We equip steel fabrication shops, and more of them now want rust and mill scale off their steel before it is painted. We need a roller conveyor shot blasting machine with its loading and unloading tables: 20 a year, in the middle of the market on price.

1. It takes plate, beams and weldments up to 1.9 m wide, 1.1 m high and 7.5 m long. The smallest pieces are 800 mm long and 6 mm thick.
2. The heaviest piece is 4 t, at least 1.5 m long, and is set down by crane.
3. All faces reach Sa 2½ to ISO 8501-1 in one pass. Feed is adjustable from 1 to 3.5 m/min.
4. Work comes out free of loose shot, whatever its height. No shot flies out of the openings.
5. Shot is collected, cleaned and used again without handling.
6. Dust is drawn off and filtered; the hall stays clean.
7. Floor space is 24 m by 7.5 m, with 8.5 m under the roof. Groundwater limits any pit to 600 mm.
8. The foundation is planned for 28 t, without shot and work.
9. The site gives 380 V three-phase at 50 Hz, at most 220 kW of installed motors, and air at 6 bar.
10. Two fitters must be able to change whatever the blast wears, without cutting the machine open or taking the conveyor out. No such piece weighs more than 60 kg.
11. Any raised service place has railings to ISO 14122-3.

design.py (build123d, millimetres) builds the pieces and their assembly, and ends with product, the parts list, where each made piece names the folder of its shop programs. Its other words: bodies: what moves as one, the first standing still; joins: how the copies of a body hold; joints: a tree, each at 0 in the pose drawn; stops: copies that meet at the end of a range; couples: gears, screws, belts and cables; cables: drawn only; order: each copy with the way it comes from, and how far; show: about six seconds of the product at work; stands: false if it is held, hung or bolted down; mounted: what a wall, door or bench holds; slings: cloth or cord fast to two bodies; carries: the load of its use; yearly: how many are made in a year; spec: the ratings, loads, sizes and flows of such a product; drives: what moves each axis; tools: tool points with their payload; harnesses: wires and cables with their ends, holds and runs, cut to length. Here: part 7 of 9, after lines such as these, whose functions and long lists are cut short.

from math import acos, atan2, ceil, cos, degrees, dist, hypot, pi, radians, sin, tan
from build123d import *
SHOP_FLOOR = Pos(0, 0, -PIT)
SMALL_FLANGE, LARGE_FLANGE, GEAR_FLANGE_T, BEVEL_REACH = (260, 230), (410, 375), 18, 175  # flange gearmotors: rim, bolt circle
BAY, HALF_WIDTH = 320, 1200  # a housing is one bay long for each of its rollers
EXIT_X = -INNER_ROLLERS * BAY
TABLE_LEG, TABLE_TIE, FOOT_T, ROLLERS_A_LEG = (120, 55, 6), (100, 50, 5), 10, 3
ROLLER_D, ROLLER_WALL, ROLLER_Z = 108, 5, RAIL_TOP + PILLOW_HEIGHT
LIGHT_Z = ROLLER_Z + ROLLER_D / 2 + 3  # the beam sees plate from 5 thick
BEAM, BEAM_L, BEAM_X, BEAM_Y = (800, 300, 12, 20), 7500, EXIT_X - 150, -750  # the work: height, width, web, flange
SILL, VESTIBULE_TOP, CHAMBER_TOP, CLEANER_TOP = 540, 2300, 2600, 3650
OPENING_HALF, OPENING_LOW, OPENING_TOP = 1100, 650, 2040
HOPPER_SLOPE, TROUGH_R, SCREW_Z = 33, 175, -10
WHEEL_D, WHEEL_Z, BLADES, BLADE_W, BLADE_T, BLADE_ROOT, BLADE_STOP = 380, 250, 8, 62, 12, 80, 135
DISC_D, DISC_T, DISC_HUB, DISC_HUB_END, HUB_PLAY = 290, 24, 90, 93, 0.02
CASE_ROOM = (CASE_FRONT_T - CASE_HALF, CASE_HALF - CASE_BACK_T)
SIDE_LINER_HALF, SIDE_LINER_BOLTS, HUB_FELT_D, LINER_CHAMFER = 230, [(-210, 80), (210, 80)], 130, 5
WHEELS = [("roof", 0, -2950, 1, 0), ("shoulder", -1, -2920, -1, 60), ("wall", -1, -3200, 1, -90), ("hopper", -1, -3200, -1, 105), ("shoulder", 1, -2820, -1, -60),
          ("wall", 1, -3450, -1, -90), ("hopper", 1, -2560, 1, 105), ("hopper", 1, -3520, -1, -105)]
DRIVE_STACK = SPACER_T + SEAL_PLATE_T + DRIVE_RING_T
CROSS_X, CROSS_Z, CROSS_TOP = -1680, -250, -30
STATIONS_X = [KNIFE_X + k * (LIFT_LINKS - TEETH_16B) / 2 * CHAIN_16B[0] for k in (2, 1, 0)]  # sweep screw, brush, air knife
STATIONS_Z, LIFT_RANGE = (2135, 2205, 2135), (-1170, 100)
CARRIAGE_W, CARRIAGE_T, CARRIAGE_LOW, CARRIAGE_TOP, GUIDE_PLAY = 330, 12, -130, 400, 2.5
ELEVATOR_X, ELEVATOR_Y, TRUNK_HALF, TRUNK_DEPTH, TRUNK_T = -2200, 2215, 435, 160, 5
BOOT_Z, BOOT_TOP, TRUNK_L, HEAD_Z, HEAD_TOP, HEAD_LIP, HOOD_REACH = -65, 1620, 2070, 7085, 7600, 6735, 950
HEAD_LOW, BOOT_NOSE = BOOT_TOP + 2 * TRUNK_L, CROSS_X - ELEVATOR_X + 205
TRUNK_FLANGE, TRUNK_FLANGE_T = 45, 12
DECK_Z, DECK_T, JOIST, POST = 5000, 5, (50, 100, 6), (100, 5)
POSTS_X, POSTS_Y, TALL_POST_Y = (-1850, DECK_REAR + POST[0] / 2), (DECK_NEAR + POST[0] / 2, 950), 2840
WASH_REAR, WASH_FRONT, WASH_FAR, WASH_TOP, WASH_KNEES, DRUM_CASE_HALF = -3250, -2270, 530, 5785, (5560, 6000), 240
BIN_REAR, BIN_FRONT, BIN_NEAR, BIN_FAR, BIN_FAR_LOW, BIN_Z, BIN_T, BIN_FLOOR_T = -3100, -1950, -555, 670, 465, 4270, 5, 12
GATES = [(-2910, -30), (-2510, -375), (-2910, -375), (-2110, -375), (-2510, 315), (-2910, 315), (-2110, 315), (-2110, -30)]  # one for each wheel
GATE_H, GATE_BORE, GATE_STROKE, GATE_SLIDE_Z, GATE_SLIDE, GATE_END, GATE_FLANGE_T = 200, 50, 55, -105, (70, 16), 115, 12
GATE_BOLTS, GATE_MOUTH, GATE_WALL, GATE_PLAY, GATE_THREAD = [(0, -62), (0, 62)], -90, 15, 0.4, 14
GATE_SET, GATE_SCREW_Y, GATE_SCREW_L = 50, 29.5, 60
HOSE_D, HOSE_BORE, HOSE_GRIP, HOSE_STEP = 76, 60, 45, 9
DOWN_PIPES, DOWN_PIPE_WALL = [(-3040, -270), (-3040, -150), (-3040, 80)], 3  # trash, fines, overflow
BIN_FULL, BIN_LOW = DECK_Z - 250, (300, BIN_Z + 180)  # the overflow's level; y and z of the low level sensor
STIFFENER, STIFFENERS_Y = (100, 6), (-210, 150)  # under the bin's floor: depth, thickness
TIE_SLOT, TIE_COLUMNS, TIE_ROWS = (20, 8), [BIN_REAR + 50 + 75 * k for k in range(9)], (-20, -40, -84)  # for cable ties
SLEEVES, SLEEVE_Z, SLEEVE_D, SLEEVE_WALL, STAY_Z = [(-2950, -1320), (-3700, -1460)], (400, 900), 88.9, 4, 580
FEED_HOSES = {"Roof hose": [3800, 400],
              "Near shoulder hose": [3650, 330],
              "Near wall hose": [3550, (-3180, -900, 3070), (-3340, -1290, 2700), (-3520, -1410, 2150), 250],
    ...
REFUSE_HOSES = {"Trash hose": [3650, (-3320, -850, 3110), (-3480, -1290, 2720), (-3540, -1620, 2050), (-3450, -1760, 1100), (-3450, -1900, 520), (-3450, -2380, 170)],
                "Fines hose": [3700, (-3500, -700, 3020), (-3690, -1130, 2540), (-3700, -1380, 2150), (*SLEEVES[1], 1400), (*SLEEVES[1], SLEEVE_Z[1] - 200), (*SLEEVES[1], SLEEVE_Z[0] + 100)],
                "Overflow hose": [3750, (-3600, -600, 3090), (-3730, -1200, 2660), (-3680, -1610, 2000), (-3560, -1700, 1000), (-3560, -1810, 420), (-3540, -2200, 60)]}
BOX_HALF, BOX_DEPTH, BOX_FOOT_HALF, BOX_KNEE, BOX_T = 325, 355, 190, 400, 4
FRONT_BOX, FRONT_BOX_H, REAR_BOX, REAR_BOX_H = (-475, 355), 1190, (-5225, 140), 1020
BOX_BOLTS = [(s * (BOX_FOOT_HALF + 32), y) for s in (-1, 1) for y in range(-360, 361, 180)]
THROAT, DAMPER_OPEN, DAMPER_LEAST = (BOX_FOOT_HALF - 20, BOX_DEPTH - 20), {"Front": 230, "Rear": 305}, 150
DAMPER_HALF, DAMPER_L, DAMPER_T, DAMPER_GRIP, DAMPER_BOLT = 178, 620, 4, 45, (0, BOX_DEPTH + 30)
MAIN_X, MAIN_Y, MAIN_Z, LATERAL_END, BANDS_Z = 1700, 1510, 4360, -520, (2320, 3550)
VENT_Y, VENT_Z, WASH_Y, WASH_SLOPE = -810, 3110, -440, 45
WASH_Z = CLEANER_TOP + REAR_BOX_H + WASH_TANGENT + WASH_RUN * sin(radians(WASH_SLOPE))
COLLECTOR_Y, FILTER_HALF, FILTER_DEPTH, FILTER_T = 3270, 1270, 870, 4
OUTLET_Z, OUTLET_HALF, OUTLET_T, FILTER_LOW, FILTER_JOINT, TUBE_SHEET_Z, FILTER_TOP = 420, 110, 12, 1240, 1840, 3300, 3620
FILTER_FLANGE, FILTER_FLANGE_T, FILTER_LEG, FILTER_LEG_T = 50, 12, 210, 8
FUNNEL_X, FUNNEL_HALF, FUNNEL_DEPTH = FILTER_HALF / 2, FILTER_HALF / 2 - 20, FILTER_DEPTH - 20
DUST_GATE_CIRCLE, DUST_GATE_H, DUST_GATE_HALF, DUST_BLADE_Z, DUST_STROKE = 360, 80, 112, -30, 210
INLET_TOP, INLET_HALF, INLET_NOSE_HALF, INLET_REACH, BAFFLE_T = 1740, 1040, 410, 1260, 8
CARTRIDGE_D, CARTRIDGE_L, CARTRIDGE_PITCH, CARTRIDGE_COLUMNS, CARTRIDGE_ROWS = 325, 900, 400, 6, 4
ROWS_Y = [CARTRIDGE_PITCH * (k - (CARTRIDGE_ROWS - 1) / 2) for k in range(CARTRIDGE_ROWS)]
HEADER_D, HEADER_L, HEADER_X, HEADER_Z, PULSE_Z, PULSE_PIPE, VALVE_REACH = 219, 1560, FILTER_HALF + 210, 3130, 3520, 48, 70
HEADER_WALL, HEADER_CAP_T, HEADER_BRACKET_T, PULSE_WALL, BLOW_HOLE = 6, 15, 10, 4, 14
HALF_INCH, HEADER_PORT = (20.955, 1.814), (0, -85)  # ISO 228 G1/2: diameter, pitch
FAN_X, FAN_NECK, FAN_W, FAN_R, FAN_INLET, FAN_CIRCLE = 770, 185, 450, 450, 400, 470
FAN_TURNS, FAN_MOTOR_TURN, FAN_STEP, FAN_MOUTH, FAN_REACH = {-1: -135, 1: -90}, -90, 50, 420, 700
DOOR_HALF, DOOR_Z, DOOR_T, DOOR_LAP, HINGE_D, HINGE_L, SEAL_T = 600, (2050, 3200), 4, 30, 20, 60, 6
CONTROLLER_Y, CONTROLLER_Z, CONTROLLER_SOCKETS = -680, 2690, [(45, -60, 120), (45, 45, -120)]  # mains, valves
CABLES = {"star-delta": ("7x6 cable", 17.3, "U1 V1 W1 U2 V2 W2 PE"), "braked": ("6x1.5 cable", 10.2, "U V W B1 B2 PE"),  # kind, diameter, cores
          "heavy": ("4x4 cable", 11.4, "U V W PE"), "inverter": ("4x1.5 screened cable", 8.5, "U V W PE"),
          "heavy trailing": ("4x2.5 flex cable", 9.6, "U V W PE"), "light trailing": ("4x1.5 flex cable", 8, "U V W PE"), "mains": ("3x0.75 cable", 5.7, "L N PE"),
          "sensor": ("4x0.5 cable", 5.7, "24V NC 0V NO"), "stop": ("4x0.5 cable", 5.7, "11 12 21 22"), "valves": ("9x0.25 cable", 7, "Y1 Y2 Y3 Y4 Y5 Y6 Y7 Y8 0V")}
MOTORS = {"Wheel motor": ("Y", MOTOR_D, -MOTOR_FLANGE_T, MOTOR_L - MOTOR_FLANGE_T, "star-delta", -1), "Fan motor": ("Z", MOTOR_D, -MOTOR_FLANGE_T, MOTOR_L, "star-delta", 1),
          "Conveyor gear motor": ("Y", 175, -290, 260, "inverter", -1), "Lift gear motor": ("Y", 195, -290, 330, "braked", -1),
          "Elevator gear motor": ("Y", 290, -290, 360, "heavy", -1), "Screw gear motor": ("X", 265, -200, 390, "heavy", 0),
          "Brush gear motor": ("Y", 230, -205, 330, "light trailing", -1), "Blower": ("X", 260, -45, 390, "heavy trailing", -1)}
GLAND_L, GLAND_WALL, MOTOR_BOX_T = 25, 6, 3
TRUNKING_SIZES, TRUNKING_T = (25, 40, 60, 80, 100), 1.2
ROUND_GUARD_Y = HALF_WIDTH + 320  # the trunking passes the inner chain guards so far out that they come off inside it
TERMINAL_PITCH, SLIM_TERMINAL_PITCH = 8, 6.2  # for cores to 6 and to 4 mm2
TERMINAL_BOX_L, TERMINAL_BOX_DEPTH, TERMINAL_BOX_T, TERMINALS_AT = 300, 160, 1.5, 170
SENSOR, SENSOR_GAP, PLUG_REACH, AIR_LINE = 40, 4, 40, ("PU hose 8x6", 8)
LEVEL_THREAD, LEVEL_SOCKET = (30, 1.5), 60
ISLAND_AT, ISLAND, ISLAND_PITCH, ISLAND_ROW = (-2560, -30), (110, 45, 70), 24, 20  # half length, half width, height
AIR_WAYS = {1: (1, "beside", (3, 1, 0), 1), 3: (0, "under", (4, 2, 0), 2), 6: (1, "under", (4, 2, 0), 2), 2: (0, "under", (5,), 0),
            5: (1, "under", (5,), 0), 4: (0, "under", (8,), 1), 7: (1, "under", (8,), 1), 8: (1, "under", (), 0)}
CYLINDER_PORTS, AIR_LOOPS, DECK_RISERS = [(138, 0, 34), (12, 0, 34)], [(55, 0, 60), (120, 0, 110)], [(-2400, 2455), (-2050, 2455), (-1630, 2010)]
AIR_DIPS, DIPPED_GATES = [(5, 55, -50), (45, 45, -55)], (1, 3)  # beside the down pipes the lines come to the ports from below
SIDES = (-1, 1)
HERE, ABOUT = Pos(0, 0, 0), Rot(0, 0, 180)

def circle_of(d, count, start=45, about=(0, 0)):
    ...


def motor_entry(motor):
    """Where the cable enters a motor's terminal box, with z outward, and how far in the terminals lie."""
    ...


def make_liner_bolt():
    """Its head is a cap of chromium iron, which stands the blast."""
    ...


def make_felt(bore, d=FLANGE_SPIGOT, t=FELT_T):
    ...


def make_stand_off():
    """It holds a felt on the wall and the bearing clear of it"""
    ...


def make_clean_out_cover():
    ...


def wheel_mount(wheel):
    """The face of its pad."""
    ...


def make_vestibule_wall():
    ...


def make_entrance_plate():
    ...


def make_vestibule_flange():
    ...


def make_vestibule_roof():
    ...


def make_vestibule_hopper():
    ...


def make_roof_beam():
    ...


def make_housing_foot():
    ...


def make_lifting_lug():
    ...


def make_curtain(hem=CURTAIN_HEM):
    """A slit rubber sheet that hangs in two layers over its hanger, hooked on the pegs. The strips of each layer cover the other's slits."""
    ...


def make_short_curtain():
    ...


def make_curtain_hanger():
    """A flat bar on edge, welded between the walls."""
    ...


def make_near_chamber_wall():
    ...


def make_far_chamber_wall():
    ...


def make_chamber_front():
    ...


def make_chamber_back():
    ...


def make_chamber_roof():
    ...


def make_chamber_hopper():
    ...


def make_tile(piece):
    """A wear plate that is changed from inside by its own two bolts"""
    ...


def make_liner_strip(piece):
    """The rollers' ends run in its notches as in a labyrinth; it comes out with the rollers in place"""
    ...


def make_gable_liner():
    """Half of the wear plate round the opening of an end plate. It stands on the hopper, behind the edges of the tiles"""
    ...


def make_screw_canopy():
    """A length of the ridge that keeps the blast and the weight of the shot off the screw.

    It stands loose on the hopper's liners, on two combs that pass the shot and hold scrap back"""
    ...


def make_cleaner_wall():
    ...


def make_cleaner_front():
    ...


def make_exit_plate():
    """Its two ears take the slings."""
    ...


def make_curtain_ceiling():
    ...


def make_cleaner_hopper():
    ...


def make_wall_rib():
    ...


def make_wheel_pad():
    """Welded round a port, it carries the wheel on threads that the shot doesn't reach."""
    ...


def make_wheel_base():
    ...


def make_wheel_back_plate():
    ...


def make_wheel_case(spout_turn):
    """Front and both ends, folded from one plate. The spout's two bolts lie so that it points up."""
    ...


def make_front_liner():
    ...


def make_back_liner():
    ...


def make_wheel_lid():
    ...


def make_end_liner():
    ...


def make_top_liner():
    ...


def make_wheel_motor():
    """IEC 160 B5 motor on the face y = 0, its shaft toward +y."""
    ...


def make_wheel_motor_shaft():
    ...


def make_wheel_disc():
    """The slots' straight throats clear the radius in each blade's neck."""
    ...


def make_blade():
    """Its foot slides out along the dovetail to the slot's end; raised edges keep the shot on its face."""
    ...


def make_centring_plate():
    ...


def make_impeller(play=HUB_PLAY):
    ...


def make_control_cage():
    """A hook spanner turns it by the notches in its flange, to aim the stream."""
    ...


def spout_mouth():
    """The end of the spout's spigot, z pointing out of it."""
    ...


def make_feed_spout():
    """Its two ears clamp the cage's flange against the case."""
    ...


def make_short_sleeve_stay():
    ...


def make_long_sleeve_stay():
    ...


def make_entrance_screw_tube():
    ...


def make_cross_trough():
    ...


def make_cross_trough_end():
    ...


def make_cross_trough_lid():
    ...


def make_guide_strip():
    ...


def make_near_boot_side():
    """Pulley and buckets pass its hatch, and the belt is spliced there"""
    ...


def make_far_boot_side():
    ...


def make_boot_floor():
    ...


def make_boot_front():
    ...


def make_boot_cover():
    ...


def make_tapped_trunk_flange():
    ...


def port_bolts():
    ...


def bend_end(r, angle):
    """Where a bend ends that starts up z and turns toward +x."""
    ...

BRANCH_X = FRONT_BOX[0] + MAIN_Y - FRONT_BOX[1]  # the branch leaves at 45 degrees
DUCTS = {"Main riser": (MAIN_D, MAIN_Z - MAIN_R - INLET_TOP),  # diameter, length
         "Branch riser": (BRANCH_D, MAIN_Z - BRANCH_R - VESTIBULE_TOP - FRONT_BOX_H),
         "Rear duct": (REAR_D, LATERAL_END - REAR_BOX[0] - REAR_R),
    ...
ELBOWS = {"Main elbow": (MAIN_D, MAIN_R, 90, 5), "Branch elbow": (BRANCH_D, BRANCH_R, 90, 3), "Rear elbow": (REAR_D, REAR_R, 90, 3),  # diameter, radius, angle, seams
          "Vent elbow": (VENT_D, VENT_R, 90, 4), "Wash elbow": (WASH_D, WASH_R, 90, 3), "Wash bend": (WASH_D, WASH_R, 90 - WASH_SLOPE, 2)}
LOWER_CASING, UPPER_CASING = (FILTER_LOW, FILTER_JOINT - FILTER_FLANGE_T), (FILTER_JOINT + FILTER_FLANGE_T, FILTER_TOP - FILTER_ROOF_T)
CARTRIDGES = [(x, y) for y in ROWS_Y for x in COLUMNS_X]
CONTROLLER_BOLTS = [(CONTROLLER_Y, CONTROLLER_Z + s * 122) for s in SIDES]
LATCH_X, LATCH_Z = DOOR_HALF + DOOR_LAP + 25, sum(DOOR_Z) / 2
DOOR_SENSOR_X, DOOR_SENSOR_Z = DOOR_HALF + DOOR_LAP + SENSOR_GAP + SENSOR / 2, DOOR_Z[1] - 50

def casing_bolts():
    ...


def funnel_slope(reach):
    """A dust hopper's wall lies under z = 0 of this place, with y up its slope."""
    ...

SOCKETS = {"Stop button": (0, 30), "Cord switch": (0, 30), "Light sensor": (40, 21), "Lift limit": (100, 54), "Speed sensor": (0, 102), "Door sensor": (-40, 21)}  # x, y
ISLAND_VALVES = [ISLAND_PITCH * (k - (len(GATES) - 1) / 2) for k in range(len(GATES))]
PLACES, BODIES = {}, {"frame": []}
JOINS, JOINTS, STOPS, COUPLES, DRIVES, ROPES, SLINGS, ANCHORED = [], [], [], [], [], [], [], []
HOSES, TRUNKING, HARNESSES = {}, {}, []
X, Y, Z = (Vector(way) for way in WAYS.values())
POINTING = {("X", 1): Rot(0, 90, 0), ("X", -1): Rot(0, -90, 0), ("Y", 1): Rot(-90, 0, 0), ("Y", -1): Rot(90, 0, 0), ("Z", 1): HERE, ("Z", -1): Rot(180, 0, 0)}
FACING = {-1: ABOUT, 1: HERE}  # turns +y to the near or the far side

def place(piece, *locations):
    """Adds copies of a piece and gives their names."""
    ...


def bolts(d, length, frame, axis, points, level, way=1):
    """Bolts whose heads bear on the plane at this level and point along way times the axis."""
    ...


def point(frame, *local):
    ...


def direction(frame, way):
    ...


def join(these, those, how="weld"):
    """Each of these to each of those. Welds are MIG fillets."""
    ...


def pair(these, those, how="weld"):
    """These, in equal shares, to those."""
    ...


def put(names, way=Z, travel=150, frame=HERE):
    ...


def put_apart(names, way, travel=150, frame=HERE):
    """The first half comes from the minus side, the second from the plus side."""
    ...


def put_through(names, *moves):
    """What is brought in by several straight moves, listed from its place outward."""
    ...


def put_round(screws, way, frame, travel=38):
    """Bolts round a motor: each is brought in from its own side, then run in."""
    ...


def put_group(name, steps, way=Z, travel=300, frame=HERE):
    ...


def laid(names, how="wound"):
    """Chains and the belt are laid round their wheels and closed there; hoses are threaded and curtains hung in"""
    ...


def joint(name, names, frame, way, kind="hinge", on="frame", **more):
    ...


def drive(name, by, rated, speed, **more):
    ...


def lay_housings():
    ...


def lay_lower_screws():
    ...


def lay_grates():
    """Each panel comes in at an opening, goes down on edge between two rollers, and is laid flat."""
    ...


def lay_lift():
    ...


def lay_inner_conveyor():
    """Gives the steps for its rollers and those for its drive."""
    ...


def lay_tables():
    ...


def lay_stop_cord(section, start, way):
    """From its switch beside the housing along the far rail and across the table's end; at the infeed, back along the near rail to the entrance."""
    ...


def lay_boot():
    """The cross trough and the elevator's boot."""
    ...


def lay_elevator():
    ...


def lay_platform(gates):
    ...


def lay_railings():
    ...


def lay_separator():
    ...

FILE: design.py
def lay_gates():
    """Gives the steps for the gates and those for the hoses."""
    steps, hoses = [], []
    spigot = BIN_Z - GATE_H + HOSE_GRIP
    for number, (wheel, (x, y), (piece, way)) in enumerate(zip(WHEELS, GATES, FEED_HOSES.items()), 1):
        at, name = Pos(x, y, BIN_Z) * ABOUT, f"gate {number}"
        slot = at * Pos(0, 0, GATE_SLIDE_Z)
        shut, side = Pos(-GATE_STROKE, 0, 0), 1 if y > STIFFENERS_Y[1] else -1
        body, slide = place("Gate body", at), place("Gate slide", slot * shut)
        nose, tied = slot * Pos(GATE_END, 0, 0), AIR_WAYS[number][2]
        port_turn = POINTING["Y", side] if tied and number not in DIPPED_GATES else Rot(180, 0, 0)  # toward a stiffener, or down
        unit = place("Gate cylinder", nose * port_turn) + place("Gate rod", nose * shut)
        screw = bolts(8, GATE_SCREW_L, nose * shut, "X", [(-side * GATE_SCREW_Y, 0)], GATE_SET + GATE_SCREW_L - GATE_WALL)
        lock = place("Nut M8", nose * Pos(0, -side * GATE_SCREW_Y, 0) * POINTING["X", 1])
        joint(name, slide + unit[1:], slot, X, "slide", range=[0, GATE_SET])
        STOPS.extend({"joint": name, "at": end, "between": meeting} for end, meeting in ((0, unit[::-1]), (GATE_SET, slide + screw)))
        DRIVES.append({"joint": name, "by": unit, "rated": 370, "peak": 415, "speed": 150})  # opening, on the rod's side of the piston
        steps += put_group(name, put(body) + put(slide, -X, 220, at) + put(lock, X, 30, at) + put(screw, X, 80, at) + put(unit, X, 120, at), -Z, 50)
        steps += put(bolts(12, 25, at, "Z", GATE_BOLTS, -GATE_FLANGE_T, -1), -Z, 40)
        mouth = wheel_mount(wheel) * Pos(0, 0, WHEEL_Z) * Rot(wheel[4], 0, 0) * spout_mouth()
        HOSES[piece] = [(x, y, spigot), (x, y, way[0]), *way[1:-1], point(mouth, 0, 0, way[-1]), point(mouth, 0, 0, -HOSE_GRIP)]
        hoses += place(piece, Pos(x, y, spigot))
        join(hoses[-1:], [*body, f"Feed spout-{number}"], "clamp")
    for pipe, (x, y), (piece, way) in zip(("Down pipe-1", "Fines pipe-1", "Overflow pipe-1"), DOWN_PIPES, REFUSE_HOSES.items()):
        HOSES[piece] = [(x, y, spigot), (x, y, way[0]), *way[1:]]
        hoses += place(piece, Pos(x, y, spigot))
        join(hoses[-1:], [pipe], "clamp")
    sleeves = place("Feed sleeve", Pos(*SLEEVES[0], 0)) + place("Hose sleeve", Pos(*SLEEVES[1], 0))
    pair(sleeves, ["Short sleeve stay-1", "Long sleeve stay-1"])
    island = place("Valve island", Pos(*ISLAND_AT, BIN_Z))
    join(island, ["Bin floor-1"])
    return steps + put(island, -Z), put(sleeves, -Y) + [step for hose in hoses for step in laid([hose], "threaded")]

def lay_collector():
    at = Pos(MAIN_X, COLLECTOR_Y, 0)
    corners = [at * Pos(sx * FILTER_HALF, sy * FILTER_DEPTH, 0) * Rot(0, 0, turn) for sx, sy, turn in ((1, 1, 0), (-1, 1, 90), (-1, -1, 180), (1, -1, 270))]
    feet, legs = place("Post foot", *(corner * Pos(-100, -100, 0) for corner in corners)), place("Collector leg", *corners)
    floor = place("Collector floor", at)
    ANCHORED.extend(feet)
    pair(legs, feet)
    join(legs, floor)
    slopes, ridge = place("Dust hopper side", *(at * FACING[s] * funnel_slope(FUNNEL_DEPTH) for s in SIDES)), place("Dust ridge", at)
    join(floor + ridge, slopes)
    base, bins = put(ridge) + put_apart(slopes, Y) + put(floor), []
    for number, s in enumerate(SIDES, 1):
        middle = at * Pos(s * FUNNEL_X, 0, 0)
        flange, end = place("Outlet flange", middle * Pos(0, 0, OUTLET_Z)), place("Dust hopper end", middle * Rot(0, 0, -s * 90) * funnel_slope(FUNNEL_HALF))
        join(end, floor)
        join(end + slopes + ridge, flange)
        base += put(end, X * s) + put(flange, -Z)
        valve, name = middle * Pos(0, 0, OUTLET_Z - OUTLET_T), f"dust gate {number}"
        unit, sleeve, drum = place("Dust gate", valve) + place("Dust gate blade", valve), place("Dust sleeve", middle), place("Dust bin", middle)
        joint(name, unit[1:], valve * Pos(0, 0, DUST_BLADE_Z), Y, "slide", range=[0, DUST_STROKE])
        STOPS.extend({"joint": name, "at": stop, "between": unit[::-1]} for stop in (0, DUST_STROKE))
        join(sleeve, unit[:1] + drum, "clamp")
        bins += put(unit, Y, 400) + put(bolts(12, 25, valve, "Z", circle_of(DUST_GATE_CIRCLE, 4), -OUTLET_T, -1), -Z, 40) + put(drum, Y, 1300) + laid(sleeve, "threaded")
    steps = put_group("collector base", base + put(legs, -Z, 700) + put(feet, -Z)) + bins

    near, sides = at * Pos(0, -FILTER_DEPTH, 0), place("Inlet panel", at) + place("Lower back panel", at * ABOUT)
    baffle, flange = place("Inlet baffle", near * Pos(0, 350, 0)), place("Tapped casing flange", at * Pos(0, 0, LOWER_CASING[1]))
    wall, top, rim = (place(piece, near) for piece in ("Inlet wall", "Inlet top", "Inlet flange"))
    join(flange, legs)
    pair(legs, sides[::-1])
    join(floor + flange + baffle, sides)
    join(sides[:1], sides[1:])
    join(top + rim, wall + sides[:1])
    join(wall, floor)
    steps += put_apart(sides, Y) + put(baffle, Z, 700) + put(flange) + put_group("inlet box", put(wall) + put(top) + put(rim, Y), -Y)

    sides = place("Header panel", at) + place("Door panel", at * ABOUT)
    seam, crown = at * Pos(0, 0, FILTER_JOINT), at * Pos(0, 0, FILTER_TOP)
    flange, sheet, roof = place("Casing flange", seam), place("Tube sheet", at * Pos(0, 0, TUBE_SHEET_Z)), place("Collector roof", crown)
    pipes = place("Blow pipe", *(at * Pos(0, y, PULSE_Z) for y in ROWS_Y))
    tank = at * Pos(HEADER_X, 0, HEADER_Z)
    tube, caps = place("Header tube", tank), place("Header cap", *(tank * FACING[s] * Pos(0, HEADER_L / 2, 0) for s in SIDES))
    brackets = place("Header bracket", *(tank * Pos(0, s * (HEADER_L / 2 - 60), 0) for s in SIDES))
    risers, valves = (place(piece, *(at * Pos(HEADER_X, y, z) for y in ROWS_Y)) for piece, z in (("Pulse riser", 0), ("Pulse valve", PULSE_Z)))
    rib, webs = place("Casing rib", at * Pos(0, 0, LATCH_Z)), place("Plenum web", *(at * Pos(s * CARTRIDGE_PITCH, 0, 0) for s in SIDES))
    join(flange + rib + sheet + roof + pipes, sides)
    join(webs, sheet + roof + sides)
    join(sides[1:] + brackets, sides[:1])
    join(caps + brackets + risers, tube)
    pair(valves, risers, "clamp")  # compression nuts
    pair(valves, pipes, "clamp")
    face = at * Pos(0, FILTER_DEPTH, 0)
    knuckles = [face * Pos(-DOOR_HALF - DOOR_LAP - HINGE_D, HINGE_D, z) for z in (DOOR_Z[0] + 150, DOOR_Z[1] - 150)]
    pins, sockets, door = place("Hinge pin half", *knuckles), place("Hinge socket half", *knuckles), place("Filter door", face)
    catch = face * Pos(LATCH_X, 0, LATCH_Z)
    latch = place("Latch body", catch) + place("Latch handle", catch)
    seal, sensor = place("Door seal", face), place("Door sensor", face * Pos(DOOR_SENSOR_X - SOCKETS["Door sensor"][0], 0, DOOR_SENSOR_Z))
    join(seal, sides[1:], "glue")
    join(pins + sensor, sides[1:])
    join(sockets, door)
    join(latch[:1], sides[1:])
    joint("filter door", door + sockets, knuckles[0], Z, range=[0, 120], after={"door latch": 90}, holds_by="hand", lifts_off=True)
    joint("door latch", latch[1:], catch, -Y, range=[0, 90], holds_by=latch)  # the dog has no stops; a quarter turn frees the door
    build = put(flange) + put(sides[:1]) + put(sides[1:]) + put(rib, Z, 1100) + put(sheet, Z, 400) + put(webs, Z, 400) + put(pipes, X, 2800) + put(roof)
    build += put(door, Y) + put(pins + sockets, Y) + put(latch, Y) + put(sensor, Y)
    build += [{**put(seal, -Z, 1300)[0], "aside": {name: [0, 0, 1300] for name in door + sockets}}]  # with the door lifted off its pins
    build += put(place("Cartridge", *(at * Pos(x, y, TUBE_SHEET_Z) for x, y in CARTRIDGES)), -Z, 1600)
    steps += put_group("filter casing", build) + put(bolts(12, 25, seam, "Z", casing_bolts(), FILTER_FLANGE_T), Z, 40)
    steps += put_group("header", put(tube) + put_apart(caps, Y) + put(brackets, -Z) + put(risers) + put(valves), X)
    steps += put(place("Pulse controller", at * Pos(FILTER_HALF, CONTROLLER_Y, CONTROLLER_Z)), X) + put(bolts(8, 12, at, "X", CONTROLLER_BOLTS, FILTER_HALF + 4), X, 30)

    for number, s in enumerate(SIDES, 1):
        neck = crown * Pos(s * FAN_X, 0, 0) * Rot(0, 0, FAN_TURNS[s])
        flange = crown * Pos(s * FAN_X, 0, FAN_NECK + FAN_W) * Rot(0, 0, FAN_MOTOR_TURN) * POINTING["Z", -1]
        case, unit = place("Fan case", neck), place("Fan motor", flange) + place("Fan wheel", flange)
        joint(f"fan {number}", unit[1:], flange, Z)
        drive(f"fan {number}", unit, 48, 6 * 2940)
        steps += put(case + unit) + put_round(bolts(10, 20, neck, "Z", circle_of(FAN_CIRCLE, 4), 10), Z, neck)
    return steps


def lay_ducts():
    steps = []
    for name, (x, y), low, height, roof in (("Front", FRONT_BOX, VESTIBULE_TOP, FRONT_BOX_H, "Vestibule"), ("Rear", REAR_BOX, CLEANER_TOP, REAR_BOX_H, "Cleaner")):
        at = Pos(x, y, low)
        sides = place(f"{name} box near side", at * Pos(0, -BOX_DEPTH, 0)) + place(f"{name} box far side", at * Pos(0, BOX_DEPTH - BOX_T, 0))
        end, hood = place(f"{name} box end", at * ABOUT), place(f"{name} box hood", at)
        flange = place("Box flange", at) if name == "Front" else []
        join(end + hood + flange, sides)
        join(end, hood)
        setting, slide = DAMPER_OPEN[name], f"{name.lower()} damper"
        damper, clamp = place("Damper", at * Pos(0, setting - THROAT[1], 0)), bolts(8, 12, at, "Z", [DAMPER_BOLT], DAMPER_T)
        ends = [DAMPER_LEAST - setting, 2 * THROAT[1] - setting]
        joint(slide, damper, at * Pos(0, BOX_DEPTH, DAMPER_T / 2), Y, "slide", range=ends, holds_by=clamp + damper)
        STOPS.extend({"joint": slide, "at": travel, "between": damper + clamp} for travel in ends)
        steps += put(damper) + put(clamp, Z, 30)
        steps += put_group(f"{name.lower()} box", put(sides[:1]) + put(end, Y) + put(hood, Y) + put(sides[1:], Y) + (put(flange, -Z) if flange else []))
        if flange:
            steps += put(bolts(8, 16, at, "Z", BOX_BOLTS, FOOT_T), Z, 20)
        else:
            join(sides, [f"{roof} roof-1"])
    face = at * Pos(0, -BOX_DEPTH, 0)
    steps += put(place("Port cover", face), -Y) + put(bolts(8, 12, face, "Y", port_bolts(), -BOX_T, -1), -Y, 30)

    def line(name, start, first, last, way, *run):
        """Lengths and bends in a row: (piece, its end seen from its start, turn about the duct before it)."""
        build = []
        for piece, reach, turn in run:
            start *= Rot(0, 0, turn)
            copy = place(piece, start)
            join(copy, first)
            build += put(copy, Z, 100, start)
            if piece == "Main riser":
                bands = place("Duct band", *(Pos(MAIN_X, MAIN_Y, z) * Rot(0, 0, 60) for z in BANDS_Z))
                join(bands, copy, "clamp")
                build += put(bands, Z, DUCTS[piece][1])
            start, first = start * reach, copy
        join(first, last)
        return put_group(name, build, way, 100)

    def straight(piece):
        return piece, Pos(0, 0, DUCTS[piece][1]), 0

    def bend(piece, turn):
        return piece, bend_end(*ELBOWS[piece][1:3]), turn

    lateral = place("Duct lateral", Pos(BRANCH_X, MAIN_Y, MAIN_Z))
    steps += line("main duct", Pos(MAIN_X, MAIN_Y, INLET_TOP), ["Inlet top-1"], lateral, Z, straight("Main riser"), bend("Main elbow", 180))
    steps += line("branch duct", Pos(*FRONT_BOX, VESTIBULE_TOP + FRONT_BOX_H), ["Front box hood-1"], lateral, Z, straight("Branch riser"), bend("Branch elbow", 45))
    steps += put(lateral, Z, 100)
    steps += line("rear duct", Pos(LATERAL_END, MAIN_Y, MAIN_Z) * POINTING["X", -1], lateral, ["Rear box far side-1"], Y,
                  straight("Rear duct"), bend("Rear elbow", -90), straight("Rear duct stub"))
    steps += line("vent duct", Pos(FRONT_BOX[0], VENT_Y, VESTIBULE_TOP), ["Vestibule roof-1"], ["Front box near side-1"], Z,
                  straight("Vent riser"), bend("Vent elbow", 90), straight("Vent riser"))
    steps += line("wash duct", Pos(WASH_REAR, WASH_Y, WASH_Z) * POINTING["X", -1], ["Separator back-1"], ["Rear box hood-1"], -X,
                  straight("Wash duct"), bend("Wash elbow", 90 + WASH_SLOPE), straight("Wash slant"), bend("Wash bend", 90))
    return steps


def led(way, axes, *levels):
    """A way that goes on along these axes in turn, each as far as its level."""
    for axis, level in zip(axes, levels):
        way = (*way, tuple(level if name == axis else value for name, value in zip("XYZ", way[-1])))
    return way


def where(name):
    piece, number = name.rsplit("-", 1)
    return PLACES[piece][int(number) - 1]


def spot(p):
    return point(SHOP_FLOOR, *p)


def wire_end(name, by, at, **more):
    return {"on": name, "by": by, "at": point(SHOP_FLOOR * at), "out": direction(at, Z), "row": direction(at, X), **more}


def free_run(first, start, last, end, via=(), slack=True):
    """A cable that leaves two places along their z and passes through points between them."""
    curve = Edge.make_spline([start.position, *map(Vector, via), end.position], [Vector(direction(start, Z)), Vector(direction(end, -Z))], scale=len(via) < 3)
    count = max(round(curve.length / 200), 2, 2 * len(via))
    return [first, 5 * ceil(1.02 * curve.length / 5) if slack else round(curve.length), *(spot(curve @ (k / count)) for k in range(1, count)), last]


def connect(harness, name, mouth, via):
    """Leads a cable from the trunking's gland into a motor's terminal box or to a unit's socket."""
    piece = name.rsplit("-", 1)[0]
    if piece in MOTORS:
        entry, depth = motor_entry(piece)
        at, last = where(name) * entry * Pos(0, 0, GLAND_L / 2), f"{name} gland"
        harness["ends"][name] = wire_end(name, "screw", where(name) * entry * Pos(0, 0, -depth), pitch=TERMINAL_PITCH)
        harness["holds"][last] = {"by": name, "at": point(SHOP_FLOOR * at), "along": direction(at, Z)}
        harness["runs"].append([last, round(depth + GLAND_L / 2 - 1.5, 1), name])
    else:
        plug, socket = PLUGS[piece]
        at, last = where(name) * socket * Pos(0, 0, PLUG_REACH), name
        harness["ends"][name] = wire_end(name, plug, where(name) * socket, fitted_in_place=True)
    ties = [cable_tie(1, column, "high") for column in (2, 4) if piece == "Valve island"]
    tied_run(harness, f"{name} outlet", mouth, [(host, tie * POINTING["Z", -1]) for host, tie in ties], last, at, via)


PLUGS = {**{piece: ("M12 4", Pos(*p, SENSOR)) for piece, p in SOCKETS.items()}, "Level sensor": ("M12 4", Pos(0, 0, LEVEL_SOCKET)),
         "Valve island": ("M12 12", Pos(30 - ISLAND[0], ISLAND[1] + 12, -15) * POINTING["Y", 1]), "Pulse controller": ("M12 power 3", Pos(*CONTROLLER_SOCKETS[0]))}
FED_BY = {**{piece: motor[4] for piece, motor in MOTORS.items()}, **dict.fromkeys([*SOCKETS, "Level sensor"], "sensor"),
          "Stop button": "stop", "Cord switch": "stop", "Valve island": "valves", "Pulse controller": "mains"}
CORE_COLOURS = {"PE": "green-yellow", "U": "brown", "W": "grey", "L": "brown", "N": "blue", "24V": "brown", "NC": "white", "0V": "blue"}  # the others are black
TERMINAL_BOXES = {}


def lay_harness(name, box, loads, brackets, branches=(), pitch=TERMINAL_PITCH):
    """A terminal box, the trunking that branches out from it, and a cable to each load.

    Loads are (copy, amps, way to its gland, points that the free end passes). Brackets are (end of a way, axis, level, copy that they are welded to).
    Branches are (piece, way): the trunking from that way's last length on is a piece of its own.
    """
    harness = {"name": name, "ends": {}, "holds": {}, "runs": [], "cables": []}
    cables = {load: CABLES[FED_BY[load.rsplit("-", 1)[0]]] for load, *_ in loads}
    carried = {}
    for load, _, way, *_ in loads:
        for k in range(2, len(way) + 1):
            carried.setdefault(way[:k], []).append(cables[load])

    def bundle(way):
        """Its diameter and its least inner radius."""
        sizes = [d for _, d, _ in carried[way]]
        return hypot(*sizes) * (1.2 if sizes[1:] else 1), max(d * (5 if "screened" in kind else 3) for kind, d, _ in carried[way])

    def size(way):
        return next(s for s in TRUNKING_SIZES if s >= bundle(way)[0] + 0.6 * bundle(way)[1] + 3)

    def piece_of(way):
        return next((piece for piece, root in branches if way[:len(root)] == root), f"{name} trunking")

    for way in carried:
        (a, b), piece, before = map(Vector, way[-2:]), piece_of(way), piece_of(way[:-1])
        goes_on = any(other[:-1] == way for other in carried)
        TRUNKING.setdefault(piece, ([], [], []))[0].append((a, b, size(way), -size(way[:-1]) / 2 if piece != before else 0, size(way) / 2 * goes_on, True))
        if piece != before:
            TRUNKING[before][0].append((a, b, size(way), 0, 0, False))
    for piece in (f"{name} trunking", *(piece for piece, _ in branches)):
        place(piece, HERE)
    for way, axis, level, host in brackets:
        TRUNKING[piece_of(way)][2].append((*map(Vector, led(way, axis, level)[-2:]), size(way)))
        if [f"{piece_of(way)}-1", host, "weld"] not in JOINS:
            join([f"{piece_of(way)}-1"], [host])

    terminals, done = 0, set()
    for load, amps, way, *via in loads:
        kind, d, cores = cables[load]
        mouth = Plane(way[-1], z_dir=Vector(way[-1]) - Vector(way[-2])).location
        TRUNKING[piece_of(way)][1].append((mouth, d))
        mouth *= Pos(0, 0, GLAND_L / 2)
        last, corners = "box", []
        for k in range(2, len(way) + 1):
            along, duct = (Vector(way[k - 1]) - Vector(way[k - 2])).normalized(), f"{piece_of(way[:k])}-1"
            if k == len(way):
                hold, at = f"{load} outlet", {"by": duct, "at": point(SHOP_FLOOR * mouth)}
            elif len(carried[way[:k + 1]]) < len(carried[way[:k]]):
                hold, at = f"tee {list(carried).index(way[:k])}", {"at": spot(Vector(way[k - 1]) - along * (bundle(way[:k])[0] / 2 + bundle(way[:k])[1] + 10))}
            else:
                corners.append(spot(way[k - 1]))
                continue
            if hold not in done:
                done.add(hold)
                harness["holds"][hold] = {**at, "along": list(along)}
                harness["runs"].append({"via": [last, 0, *corners, hold], "in": duct, "dressed": True})
            last, corners = hold, [spot(way[k - 1])]
        connect(harness, load, mouth, via)
        harness["cables"].append({"kind": kind, "d": d, "from": "box", "to": load, "cores": [
            [core if core == "PE" else f"{load} {core}", str(terminals + pin), str(pin), CORE_COLOURS.get(core, "black"), 0 if core == "PE" else amps]
            for pin, core in enumerate(cores.split(), 1)]})
        terminals += len(cores.split())
    root = loads[0][2][:2]
    height = (box.inverse() * Pos(root[0])).position.Y
    TERMINAL_BOXES[name] = terminals, pitch, (round(height, 3), size(root))
    harness["ends"]["box"] = wire_end(*place(f"{name} terminal box", box), "ferrule", box * Pos(0, height, -TERMINALS_AT), pitch=pitch)
    HARNESSES.append(harness)


def lay_blast_wiring():
    box_x, far, wheel = -1700, HALF_WIDTH + 50, 17  # amps in each of a star-delta motor's six cores
    place("Stop button", Pos(-250, HALF_WIDTH, 1500) * Rot(0, 180, 0))
    place("Light sensor", Pos(0, HALF_WIDTH - SENSOR, LIGHT_Z) * Rot(0, 0, -90))
    root = led(((box_x, far, 1500),), "X", -2110)
    up = led(root, "Z", 2340)
    post = led(up, "Y", POSTS_Y[1])
    behind_bin = led(post, "XZXY", -1925, BIN_Z - 30, -3380, 640)
    crown = led(post, "YZX", 440, 2640, -2290)
    near = led(crown, "YX", -440, -2664)
    shoulder = led(near, "X", -3226)
    lift = led(shoulder, "XZX", -3800, 3915, -4400)
    wall = led(root, "Z", 1080)
    stop = led(wall, "X", -250)
    out = led(wall, "ZY", 900, ROUND_GUARD_Y)
    side = led(out, "X", -3736)
    sill = led(out, "ZYX", 485, far, -1940)
    down = led(sill, "Z", -260)
    under = led(down, "YX", 400, -2690)
    middle = led(under, "Y", -400)
    leg = led(sill, "X", -150)
    rail = led(leg, "X", DRIVE_STACK + BEVEL_REACH)
    table = led(rail, "Y", 690)
    lay_harness("Blast", Pos(box_x, HALF_WIDTH, 1500) * Rot(0, -90, 0), [
        ("Wheel motor-1", wheel, led(near, "Z", 2760)),
        ("Wheel motor-2", wheel, led(shoulder, "ZY", 2850, -560)),
        ("Wheel motor-3", wheel, led(middle, "YZY", -1240, 450, -1340), (-2880, -1660, 800)),
        ("Wheel motor-4", wheel, led(middle, "YXY", -1240, -3486, -1110)),
        ("Wheel motor-5", wheel, led(crown, "XZY", -3105, 2990, 600)),
        ("Wheel motor-6", wheel, led(side, "Z", 1020)),
        ("Wheel motor-7", wheel, led(down, "XY", -2220, 1110)),
        ("Wheel motor-8", wheel, led(under, "XY", -3806, 560)),
        ("Screw gear motor-1", 12, led(table, "YZ", -750, 400)),
        ("Screw gear motor-2", 12, led(middle, "X", -2540)),
        ("Conveyor gear motor-2", 2, led(table, "XXX", 805, 2748, 2840)),
        ("Lift gear motor-1", 3.7, led(lift, "YX", -738, -4828)),
        ("Valve island-1", 0.1, led(behind_bin, "YX", 142.5, -3210)),
        ("Level sensor-1", 0.1, led(behind_bin, "ZY", BIN_LOW[1], 520)),
        ("Stop button-1", 0.1, led(stop, "Z", 1270)),
        ("Cord switch-1", 0.1, led(rail, "X", 495)),
        ("Light sensor-1", 0.1, led(stop, "XYZ", SOCKETS["Light sensor"][1], HALF_WIDTH - 2 * SENSOR + 25, 1010))],
        [(root, "Y", HALF_WIDTH, "Vestibule wall-2"), (wall, "Y", HALF_WIDTH, "Vestibule wall-2"), (stop, "Y", HALF_WIDTH, "Vestibule wall-2"),
         (leg, "Y", HALF_WIDTH, "Vestibule wall-2"), (side, "Y", HALF_WIDTH, "Far chamber wall-1"),
         (led(table, "X", 805), "Z", 535, "Table tie-5"), (led(table, "XX", 805, 2748), "Z", 535, "Table tie-4"),
         (post, "Z", VESTIBULE_TOP, "Vestibule roof-1"), (near, "Z", CHAMBER_TOP, "Chamber roof-1"), (shoulder, "Z", CHAMBER_TOP, "Chamber roof-1"),
         (lift, "Z", CLEANER_TOP, "Cleaner roof-1"), (led(post, "XZ", -1925, BIN_Z - 30), "X", POSTS_X[0] - POST[0] / 2, "Front post-2"),
         (led(middle, "YZ", -1240, 450), "Y", -HALF_WIDTH, "Near chamber wall-1")],
        [("Roof trunking", up), ("Pit trunking", down)])
    for number, (seat, *_) in enumerate(WHEELS, 1):
        if seat == "hopper":  # these motors are connected on the bench, before their wheels go under the hopper
            HARNESSES[-1]["ends"][f"Wheel motor-{number}"]["after"] = f"Wheel motor-{number}"
    HARNESSES[-1]["ends"]["Light sensor-1"]["after"] = "Light sensor-1"  # it is plugged before the infeed table is set


def lay_cleaner_wiring():
    far, out, brush = HALF_WIDTH + 35, ROUND_GUARD_Y, (STATIONS_X[1], STATIONS_Z[1])
    limits = [brush[1] + reach + edge for reach, edge in zip(LIFT_RANGE, (CARRIAGE_LOW + 3, CARRIAGE_TOP - 48))]
    place("Lift limit", *(Pos(brush[0] - 215, HALF_WIDTH, z) for z in limits))
    place("Stop button", Pos(-6540, HALF_WIDTH, 1500) * Rot(0, 180, 0), Pos(EXIT_X, 50 - HALF_WIDTH, 1500) * Rot(0, 0, 90) * Rot(0, 180, 0))
    root = led(((-4540, far, 1100),), "Z", 900)
    low = led(root, "YZ", out, 338)
    cross = led(low, "ZYX", 90, 1100, -5600)
    near = led(cross, "ZYZ", -230, -700, 150)
    riser = led(cross, "X", -6232)
    wall = led(riser, "YZYZ", out, 880, far, 1150)
    stop = led(riser, "XY", -6540, out)
    rear = led(stop, "XZ", -7075, 490)
    tail = led(rear, "Y", 140)
    jamb = led(tail, "YYZ", -819, -1120, 1150)
    corner = led(rear, "ZYZ", 880, 1150, 1800)
    drops = [led(near, "XYZ", x, -1220, 1750) for x in (-5145, -6092)]
    lay_harness("Cleaner", Pos(-4540, HALF_WIDTH, 1100) * Rot(0, 180, 0), [
        ("Conveyor gear motor-1", 2, led(low, "YX", 1727, -4770)),
        ("Conveyor gear motor-3", 2, led(tail, "YX", -819, -7765)),
        ("Speed sensor-3", 0.1, led(tail, "Z", 305)),
        ("Brush gear motor-1", 5, led(drops[0], "Y", -1280), (-5145, -1400, 1600), (-5115, -1490, 1400), (-5085, -1570, 1700), (-5075, -1545, 2150)),
        ("Brush gear motor-2", 5, led(drops[1], "Y", -1280), (-6092, -1400, 1600), (-6082, -1490, 1430), (-6062, -1570, 1750), (-6052, -1545, 2230)),
        ("Blower-1", 12, led(corner, "X", -7140), (-7280, 1170, 1680), (-7200, 1280, 1480), (-7060, 1390, 1850), (-7032, 1420, 2340)),
        ("Lift limit-1", 0.1, led(wall, "X", -6172)),
        ("Lift limit-2", 0.1, led(wall, "ZX", 2880, -6172)),
        ("Stop button-2", 0.1, led(stop, "ZYZ", 880, far, 1270)),
        ("Stop button-3", 0.1, led(jamb, "Z", 1270)),
        ("Cord switch-2", 0.1, led(rear, "X", -7350))],
        [(root, "Y", HALF_WIDTH, "Cleaner wall-2"), (wall, "Y", HALF_WIDTH, "Cleaner wall-2"), (led(wall, "Z", 2880), "Y", HALF_WIDTH, "Cleaner wall-2"),
         (corner, "X", EXIT_X, "Exit plate-1"), (jamb, "X", EXIT_X, "Exit plate-1"), *((drop, "Y", -HALF_WIDTH, "Cleaner wall-1") for drop in drops)],
        [("Brush trunking", near[:-2])], SLIM_TERMINAL_PITCH)


def lay_elevator_wiring():
    (x, y), (stop_x, _), (front_x, front_y) = DECK_RISERS
    face = ELEVATOR_Y + TRUNK_DEPTH
    root = led(((x, y, 1400),), "Z", 1520)
    low = led(root, "Z", BOOT_TOP)
    middle = led(low, "Z", BOOT_TOP + TRUNK_L)
    fork = led(middle, "Z", 4800)
    high, sensor = led(fork, "Z", HEAD_LOW), led(root, "YXZ", y + 70, -2060, 400)
    under = led(fork, "X", stop_x)
    stop = led(under, "Z", HEAD_LOW)
    place("Stop button", Pos(stop_x, face, DECK_Z + 1200) * Rot(0, 180, 0))
    lay_harness("Elevator", Pos(x, face, 1400), [("Elevator gear motor-1", 15, led(under, "XYZ", front_x, front_y, 6850)), ("Screw gear motor-3", 12, led(high, "Z", 5950)),
                                                 ("Speed sensor-1", 0.1, led(sensor, "Z", 250)), ("Speed sensor-2", 0.1, led(sensor, "XZ", CROSS_X + 140, 65)),
                                                 ("Stop button-4", 0.1, led(stop, "Z", DECK_Z + 980))],
                [*((way, "Y", face + TRUNK_FLANGE, f"Trunk flange-{k}") for k, way in ((1, low), (2, middle), (3, high), (3, stop))), (sensor, "Y", face, "Far boot side-1")])


def lay_collector_wiring():
    face, level = MAIN_X - FILTER_HALF, FILTER_TOP + 40
    root = led(((face - 95, 3650, 1520),), "Y", 3454)
    top = led(root, "Z", level)
    fans_x = [MAIN_X + s * FAN_X - 184 for s in SIDES]
    first = led(top, "YX", 2620, fans_x[0])
    roof = led(first, "X", fans_x[1])
    back = COLLECTOR_Y + FILTER_DEPTH
    eaves = led(top, "YZX", back + SOCKETS["Door sensor"][1], FILTER_TOP - 60, face + 200)
    lintel = led(eaves, "X", MAIN_X)
    door = led(lintel, "XZ", MAIN_X + DOOR_SENSOR_X, DOOR_SENSOR_Z + 300)
    lay_harness("Collector", Pos(face, 3650, 1520) * Rot(90, 0, 90), [
        ("Fan motor-1", 17, led(first, "Z", level + 100), (fans_x[0], 2700, 4300)),
        ("Fan motor-2", 17, led(roof, "Z", level + 100), (fans_x[1], 2700, 4300)),
        ("Door sensor-1", 0.1, led(door, "Z", DOOR_SENSOR_Z + 220)),
        ("Pulse controller-1", 1, led(roof, "XYX", 2850, 2460, 2950), (3040, 2480, 3400), (3030, 2500, 3100))],
        [(root, "X", face, "Lower back panel-1"), (roof, "Z", FILTER_TOP, "Collector roof-1"), *((way, "Y", back, "Door panel-1") for way in (eaves, lintel, door))])

    socket = where("Pulse controller-1") * Pos(*CONTROLLER_SOCKETS[1]) * POINTING["Z", -1]
    harness = {"name": "Pulse", "ends": {"controller": wire_end("Pulse controller-1", "M12 5", socket)}, "holds": {}, "runs": [], "wires": []}
    last, start, common = "controller", socket * Pos(0, 0, PLUG_REACH), "controller.5"
    for number, valve in enumerate(PLACES["Pulse valve"], 1):
        name, coil, tee = f"Pulse valve-{number}", valve * Pos(105, 0, -20) * Rot(180, 0, 90), valve * Pos(105, -60, -110)
        via = [point(valve, *p) for p in ((-160, 20, -1080), (-140, 80, -940), (-30, 30, -640), (140, -130, -470), (150, -170, -260))] if number == 1 else []
        harness["ends"][name] = wire_end(name, "lead", coil)
        if number < CARTRIDGE_ROWS:
            harness["holds"][f"tee {number}"] = {"at": point(SHOP_FLOOR * tee), "along": list(Y)}
            harness["runs"].append({"via": free_run(last, start, f"tee {number}", tee * POINTING["Y", -1], via), "cover": "sleeve"})
            last, start = f"tee {number}", tee * POINTING["Y", 1]
        harness["runs"].append({"via": free_run(last, start, name, coil), "cover": "sleeve"})
        harness["wires"] += [[f"pulse {number}", f"controller.{number}", f"{name}.1", "0.75 mm2 red", 0.8], ["pulse 0V", common, f"{name}.2", "0.75 mm2 blue", 0.8]]
        common = f"{name}.2"
    HARNESSES.append(harness)


def cable_tie(stiffener, column, lie, lines=1):
    """The copy that a tie goes round, and the place of the line in it, with z pointing away from the valve island."""
    (depth, t), r, inward = STIFFENER, lines * AIR_LINE[1] / 2 + 0.5, 1 - 2 * stiffener
    side, z = {"under": (0, -depth - r), "beside": (inward, TIE_ROWS[2] - TIE_SLOT[1]), "high": (inward, sum(TIE_ROWS[:2]) / 2)}[lie]
    at = Pos(TIE_COLUMNS[column], STIFFENERS_Y[stiffener] + side * (t / 2 + r), BIN_Z + z)
    return f"Bin stiffener-{stiffener + 1}", at * POINTING["X", 1 if TIE_COLUMNS[column] > ISLAND_AT[0] else -1]


def tied_run(harness, first, start, ties, last, end, via=()):
    """A free run that is held by cable ties on its way."""
    for host, at in ties:
        hold = f"tie {len(harness['holds']) + 1}"
        harness["holds"][hold] = {"tie": host, "at": point(SHOP_FLOOR * at), "along": direction(at, Z)}
        harness["runs"].append(free_run(first, start, hold, at * POINTING["Z", -1], slack=False))
        first, start = hold, at
    harness["runs"].append(free_run(first, start, last, end, via, slack=not ties))


def lay_air_lines():
    """Two lines to each cylinder: the one to its rear port shuts the gate, the other opens it."""
    for (number, (stiffener, lie, columns, shared)), x in zip(AIR_WAYS.items(), ISLAND_VALVES):
        name, ties = f"Gate cylinder-{number}", [cable_tie(stiffener, column, lie, 1 + (shared > max(k, 1))) for k, column in enumerate(columns)]
        for job, row, port, loop, dip in zip(("shut", "open"), SIDES[::1 - 2 * stiffener], CYLINDER_PORTS, AIR_LOOPS, AIR_DIPS):
            start, end = where("Valve island-1") * Pos(x, row * ISLAND_ROW, -ISLAND[2]) * POINTING["Z", -1], where(name) * Pos(*port)
            valve, gate = f"valve {job}", f"gate {job}"
            via = [end.position + Vector(dip)] if number in DIPPED_GATES else [] if columns else [point(end, *loop)]
            if job == "shut" or not shared:
                HARNESSES.append({"name": f"Gate air {number}" + ("" if shared else f" {job}"), "after": "Valve island-1", "ends": {}, "holds": {}, "runs": [], "cables": []})
            harness = HARNESSES[-1]
            harness["ends"].update({valve: wire_end("Valve island-1", "fitting", start), gate: wire_end(name, "fitting", end)})
            harness["cables"].append({"kind": AIR_LINE[0], "d": AIR_LINE[1], "from": valve, "to": gate})
            if job == "open" and shared:
                harness["runs"] += [free_run(valve, start, "tie 1", ties[0][1] * POINTING["Z", -1], slack=False), free_run(f"tie {shared}", ties[shared - 1][1], gate, end, via, slack=False)]
            else:
                tied_run(harness, valve, start, ties if job == "shut" else [], gate, end, via)


def lay_electrics():
    """Gives the steps for what goes on the housings' far side, for what goes on the collector, and for what goes on last."""
    def welded(names, host, way=Y):
        join(names, [host])
        return put(names, way)

    speed = place("Speed sensor", *(Pos(x, ELEVATOR_Y + TRUNK_DEPTH, z) for x, z in ((ELEVATOR_X, BOOT_Z), (CROSS_X, CROSS_Z))), Pos(EXIT_X, 0, SCREW_Z) * Rot(0, 0, 90))
    drain, inlet = (place(piece, cap * Pos(HEADER_PORT[0], HEADER_CAP_T, HEADER_PORT[1])) for piece, cap in zip(("Drain cock", "Header regulator"), PLACES["Header cap"]))
    cords = lay_stop_cord("infeed", 0, 1) + lay_stop_cord("outfeed", EXIT_X, -1)
    reflector = place("Reflector", Pos(0, -OPENING_HALF - SENSOR / 2, LIGHT_Z) * Rot(0, 0, -90))
    lay_blast_wiring()
    lay_cleaner_wiring()
    lay_elevator_wiring()
    lay_collector_wiring()
    lay_air_lines()
    side = put_through(["Blast trunking-1"], Y * 420, X * 4000) + put(["Cleaner trunking-1"], Y, 2600) + put(["Roof trunking-1"], Z, 1000)
    side += welded(["Blast terminal box-1", "Stop button-1"], "Vestibule wall-2") + welded(["Stop button-3"], "Exit plate-1", -X)
    side += welded(["Cleaner terminal box-1", "Lift limit-1", "Lift limit-2", "Stop button-2"], "Cleaner wall-2") + welded(speed[2:], "Exit plate-1", -X)
    side += welded(["Light sensor-1"], "Entrance plate-1", X) + welded(reflector, "Entrance plate-1", X)
    collector = put(["Collector trunking-1"], -X, 2700) + welded(["Collector terminal box-1"], "Lower back panel-1", -X) + put(drain, -Y, 40) + put(inlet, Y, 40)
    last = put(["Pit trunking-1"], -Z, 900) + put(["Brush trunking-1"], -Z, 2000) + put(["Elevator trunking-1"], -Z, 2200)
    return side, collector, last + cords + welded(["Elevator terminal box-1", *speed[:2]], "Far boot side-1") + welded(["Stop button-4"], "Head side-2")


def lay_machine():
    steps, curtains = lay_housings()
    steps += lay_boot() + lay_lower_screws() + lay_lift()
    (rollers, inner_drive), tables, (gates, hoses) = lay_inner_conveyor(), lay_tables(), lay_gates()
    upper, collector = lay_platform(gates) + lay_separator() + lay_elevator(), lay_collector()
    on_side, on_collector, last = lay_electrics()
    steps += rollers + lay_grates() + on_side + inner_drive + tables + collector + on_collector + upper + last + lay_ducts() + lay_railings()
    on_rollers = Pos(BEAM_X, BEAM_Y, ROLLER_Z + ROLLER_D / 2)
    work = place("Work beam", on_rollers)
    joint("work", work, on_rollers, -X, "slide", range=[0, 1500], loose=True)
    return steps + hoses + laid(curtains, "threaded") + put(work)


ORDER = lay_machine()


def copies(piece, part):
    return [SHOP_FLOOR * at * part for at in PLACES[piece]]


if __name__ == "__main__":
    assembly = Compound(children=[
        *copies("Near chamber wall", make_near_chamber_wall()),  # Near chamber wall
        *copies("Far chamber wall", make_far_chamber_wall()),  # Far chamber wall
        *copies("Chamber back", make_chamber_back()),  # Chamber back
        *copies("Chamber front", make_chamber_front()),  # Chamber front
        *copies("Chamber hopper", make_chamber_hopper()),  # Chamber hopper
        *copies("Chamber roof", make_chamber_roof()),  # Chamber roof

        *copies("Housing foot", make_housing_foot()),  # Housing foot
        *copies("Short sleeve stay", make_short_sleeve_stay()),  # Short sleeve stay
        *copies("Long sleeve stay", make_long_sleeve_stay()),  # Long sleeve stay
        *copies("Wheel pad", make_wheel_pad()),  # Wheel pad
        *copies("Screw canopy", make_screw_canopy()),  # Screw canopy
        *copies("Gable liner", make_gable_liner()),  # Gable liner
        *copies("Port tile", make_tile("Port tile")),  # Port tile
        *copies("Tile 250", make_tile("Tile 250")),  # Tile 250
        *copies("Liner bolt", make_liner_bolt()),  # Liner bolt
        *copies("Shoulder port tile", make_tile("Shoulder port tile")),  # Shoulder port tile
        *copies("Tile 310", make_tile("Tile 310")),  # Tile 310
        *copies("Tile 320", make_tile("Tile 320")),  # Tile 320
        *copies("Eaves liner", make_liner_strip("Eaves liner")),  # Eaves liner
        *copies("Upper roller liner", make_liner_strip("Upper roller liner")),  # Upper roller liner
        *copies("Lower roller liner", make_liner_strip("Lower roller liner")),  # Lower roller liner
        *copies("Trough liner", make_liner_strip("Trough liner")),  # Trough liner
        *copies("Shoulder tile 350", make_tile("Shoulder tile 350")),  # Shoulder tile 350
        *copies("Shoulder tile 250", make_tile("Shoulder tile 250")),  # Shoulder tile 250
        *copies("Tile 70", make_tile("Tile 70")),  # Tile 70
        *copies("Tile 342", make_tile("Tile 342")),  # Tile 342
        *copies("Wheel base", make_wheel_base()),  # Wheel base
        *copies("Roof wheel case", make_wheel_case(0)),  # Roof wheel case
        *copies("Wheel back plate", make_wheel_back_plate()),  # Wheel back plate
        *copies("Back liner", make_back_liner()),  # Back liner
        *copies("Hub felt", make_felt(DISC_HUB, HUB_FELT_D, DISC_HUB_END - 1 - CASE_ROOM[1])),  # Hub felt
        *copies("End liner", make_end_liner()),  # End liner
        *copies("Wheel motor", make_wheel_motor()),  # Wheel motor
        *copies("Wheel motor shaft", make_wheel_motor_shaft()),  # Wheel motor shaft
        *copies("Wheel disc", make_wheel_disc()),  # Wheel disc
        *copies("Centring plate", make_centring_plate()),  # Centring plate
        *copies("Impeller", make_impeller()),  # Impeller
        *copies("Blade", make_blade()),  # Blade
        *copies("Front liner", make_front_liner()),  # Front liner
        *copies("Control cage", make_control_cage()),  # Control cage
        *copies("Feed spout", make_feed_spout()),  # Feed spout
        *copies("Wheel lid", make_wheel_lid()),  # Wheel lid
        *copies("Top liner", make_top_liner()),  # Top liner
        *copies("Near shoulder wheel case", make_wheel_case(60)),  # Near shoulder wheel case
        *copies("Wall wheel case", make_wheel_case(90)),  # Wall wheel case
        *copies("Hopper wheel case", make_wheel_case(105)),  # Hopper wheel case
        *copies("Far shoulder wheel case", make_wheel_case(120)),  # Far shoulder wheel case
        *copies("Rear hopper wheel case", make_wheel_case(75)),  # Rear hopper wheel case
        *copies("Curtain hanger", make_curtain_hanger()),  # Curtain hanger
        *copies("Curtain", make_curtain()),  # Curtain
        *copies("Short curtain", make_short_curtain()),  # Short curtain
        *copies("Vestibule wall", make_vestibule_wall()),  # Vestibule wall
        *copies("Vestibule flange", make_vestibule_flange()),  # Vestibule flange
        *copies("Entrance plate", make_entrance_plate()),  # Entrance plate
        *copies("Vestibule roof", make_vestibule_roof()),  # Vestibule roof
        *copies("Roof beam", make_roof_beam()),  # Roof beam
        *copies("Lifting lug", make_lifting_lug()),  # Lifting lug
        *copies("Vestibule hopper", make_vestibule_hopper()),  # Vestibule hopper
        *copies("Cleaner wall", make_cleaner_wall()),  # Cleaner wall
        *copies("Exit plate", make_exit_plate()),  # Exit plate
        *copies("Cleaner front", make_cleaner_front()),  # Cleaner front
        *copies("Curtain ceiling", make_curtain_ceiling()),  # Curtain ceiling
        *copies("Wall rib", make_wall_rib()),  # Wall rib
        *copies("Guide strip", make_guide_strip()),  # Guide strip
        *copies("Cleaner hopper", make_cleaner_hopper()),  # Cleaner hopper
        *copies("Stand off", make_stand_off()),  # Stand off
        *copies("Cross trough", make_cross_trough()),  # Cross trough
        *copies("Cross trough lid", make_cross_trough_lid()),  # Cross trough lid
        *copies("Cross trough end", make_cross_trough_end()),  # Cross trough end
        *copies("Near boot side", make_near_boot_side()),  # Near boot side
        *copies("Far boot side", make_far_boot_side()),  # Far boot side
        *copies("Boot floor", make_boot_floor()),  # Boot floor
        *copies("Boot front", make_boot_front()),  # Boot front
        *copies("Tapped trunk flange", make_tapped_trunk_flange()),  # Tapped trunk flange
        *copies("Clean out cover", make_clean_out_cover()),  # Clean out cover
        *copies("Boot cover", make_boot_cover()),  # Boot cover
        *copies("Entrance screw tube", make_entrance_screw_tube()),  # Entrance screw tube
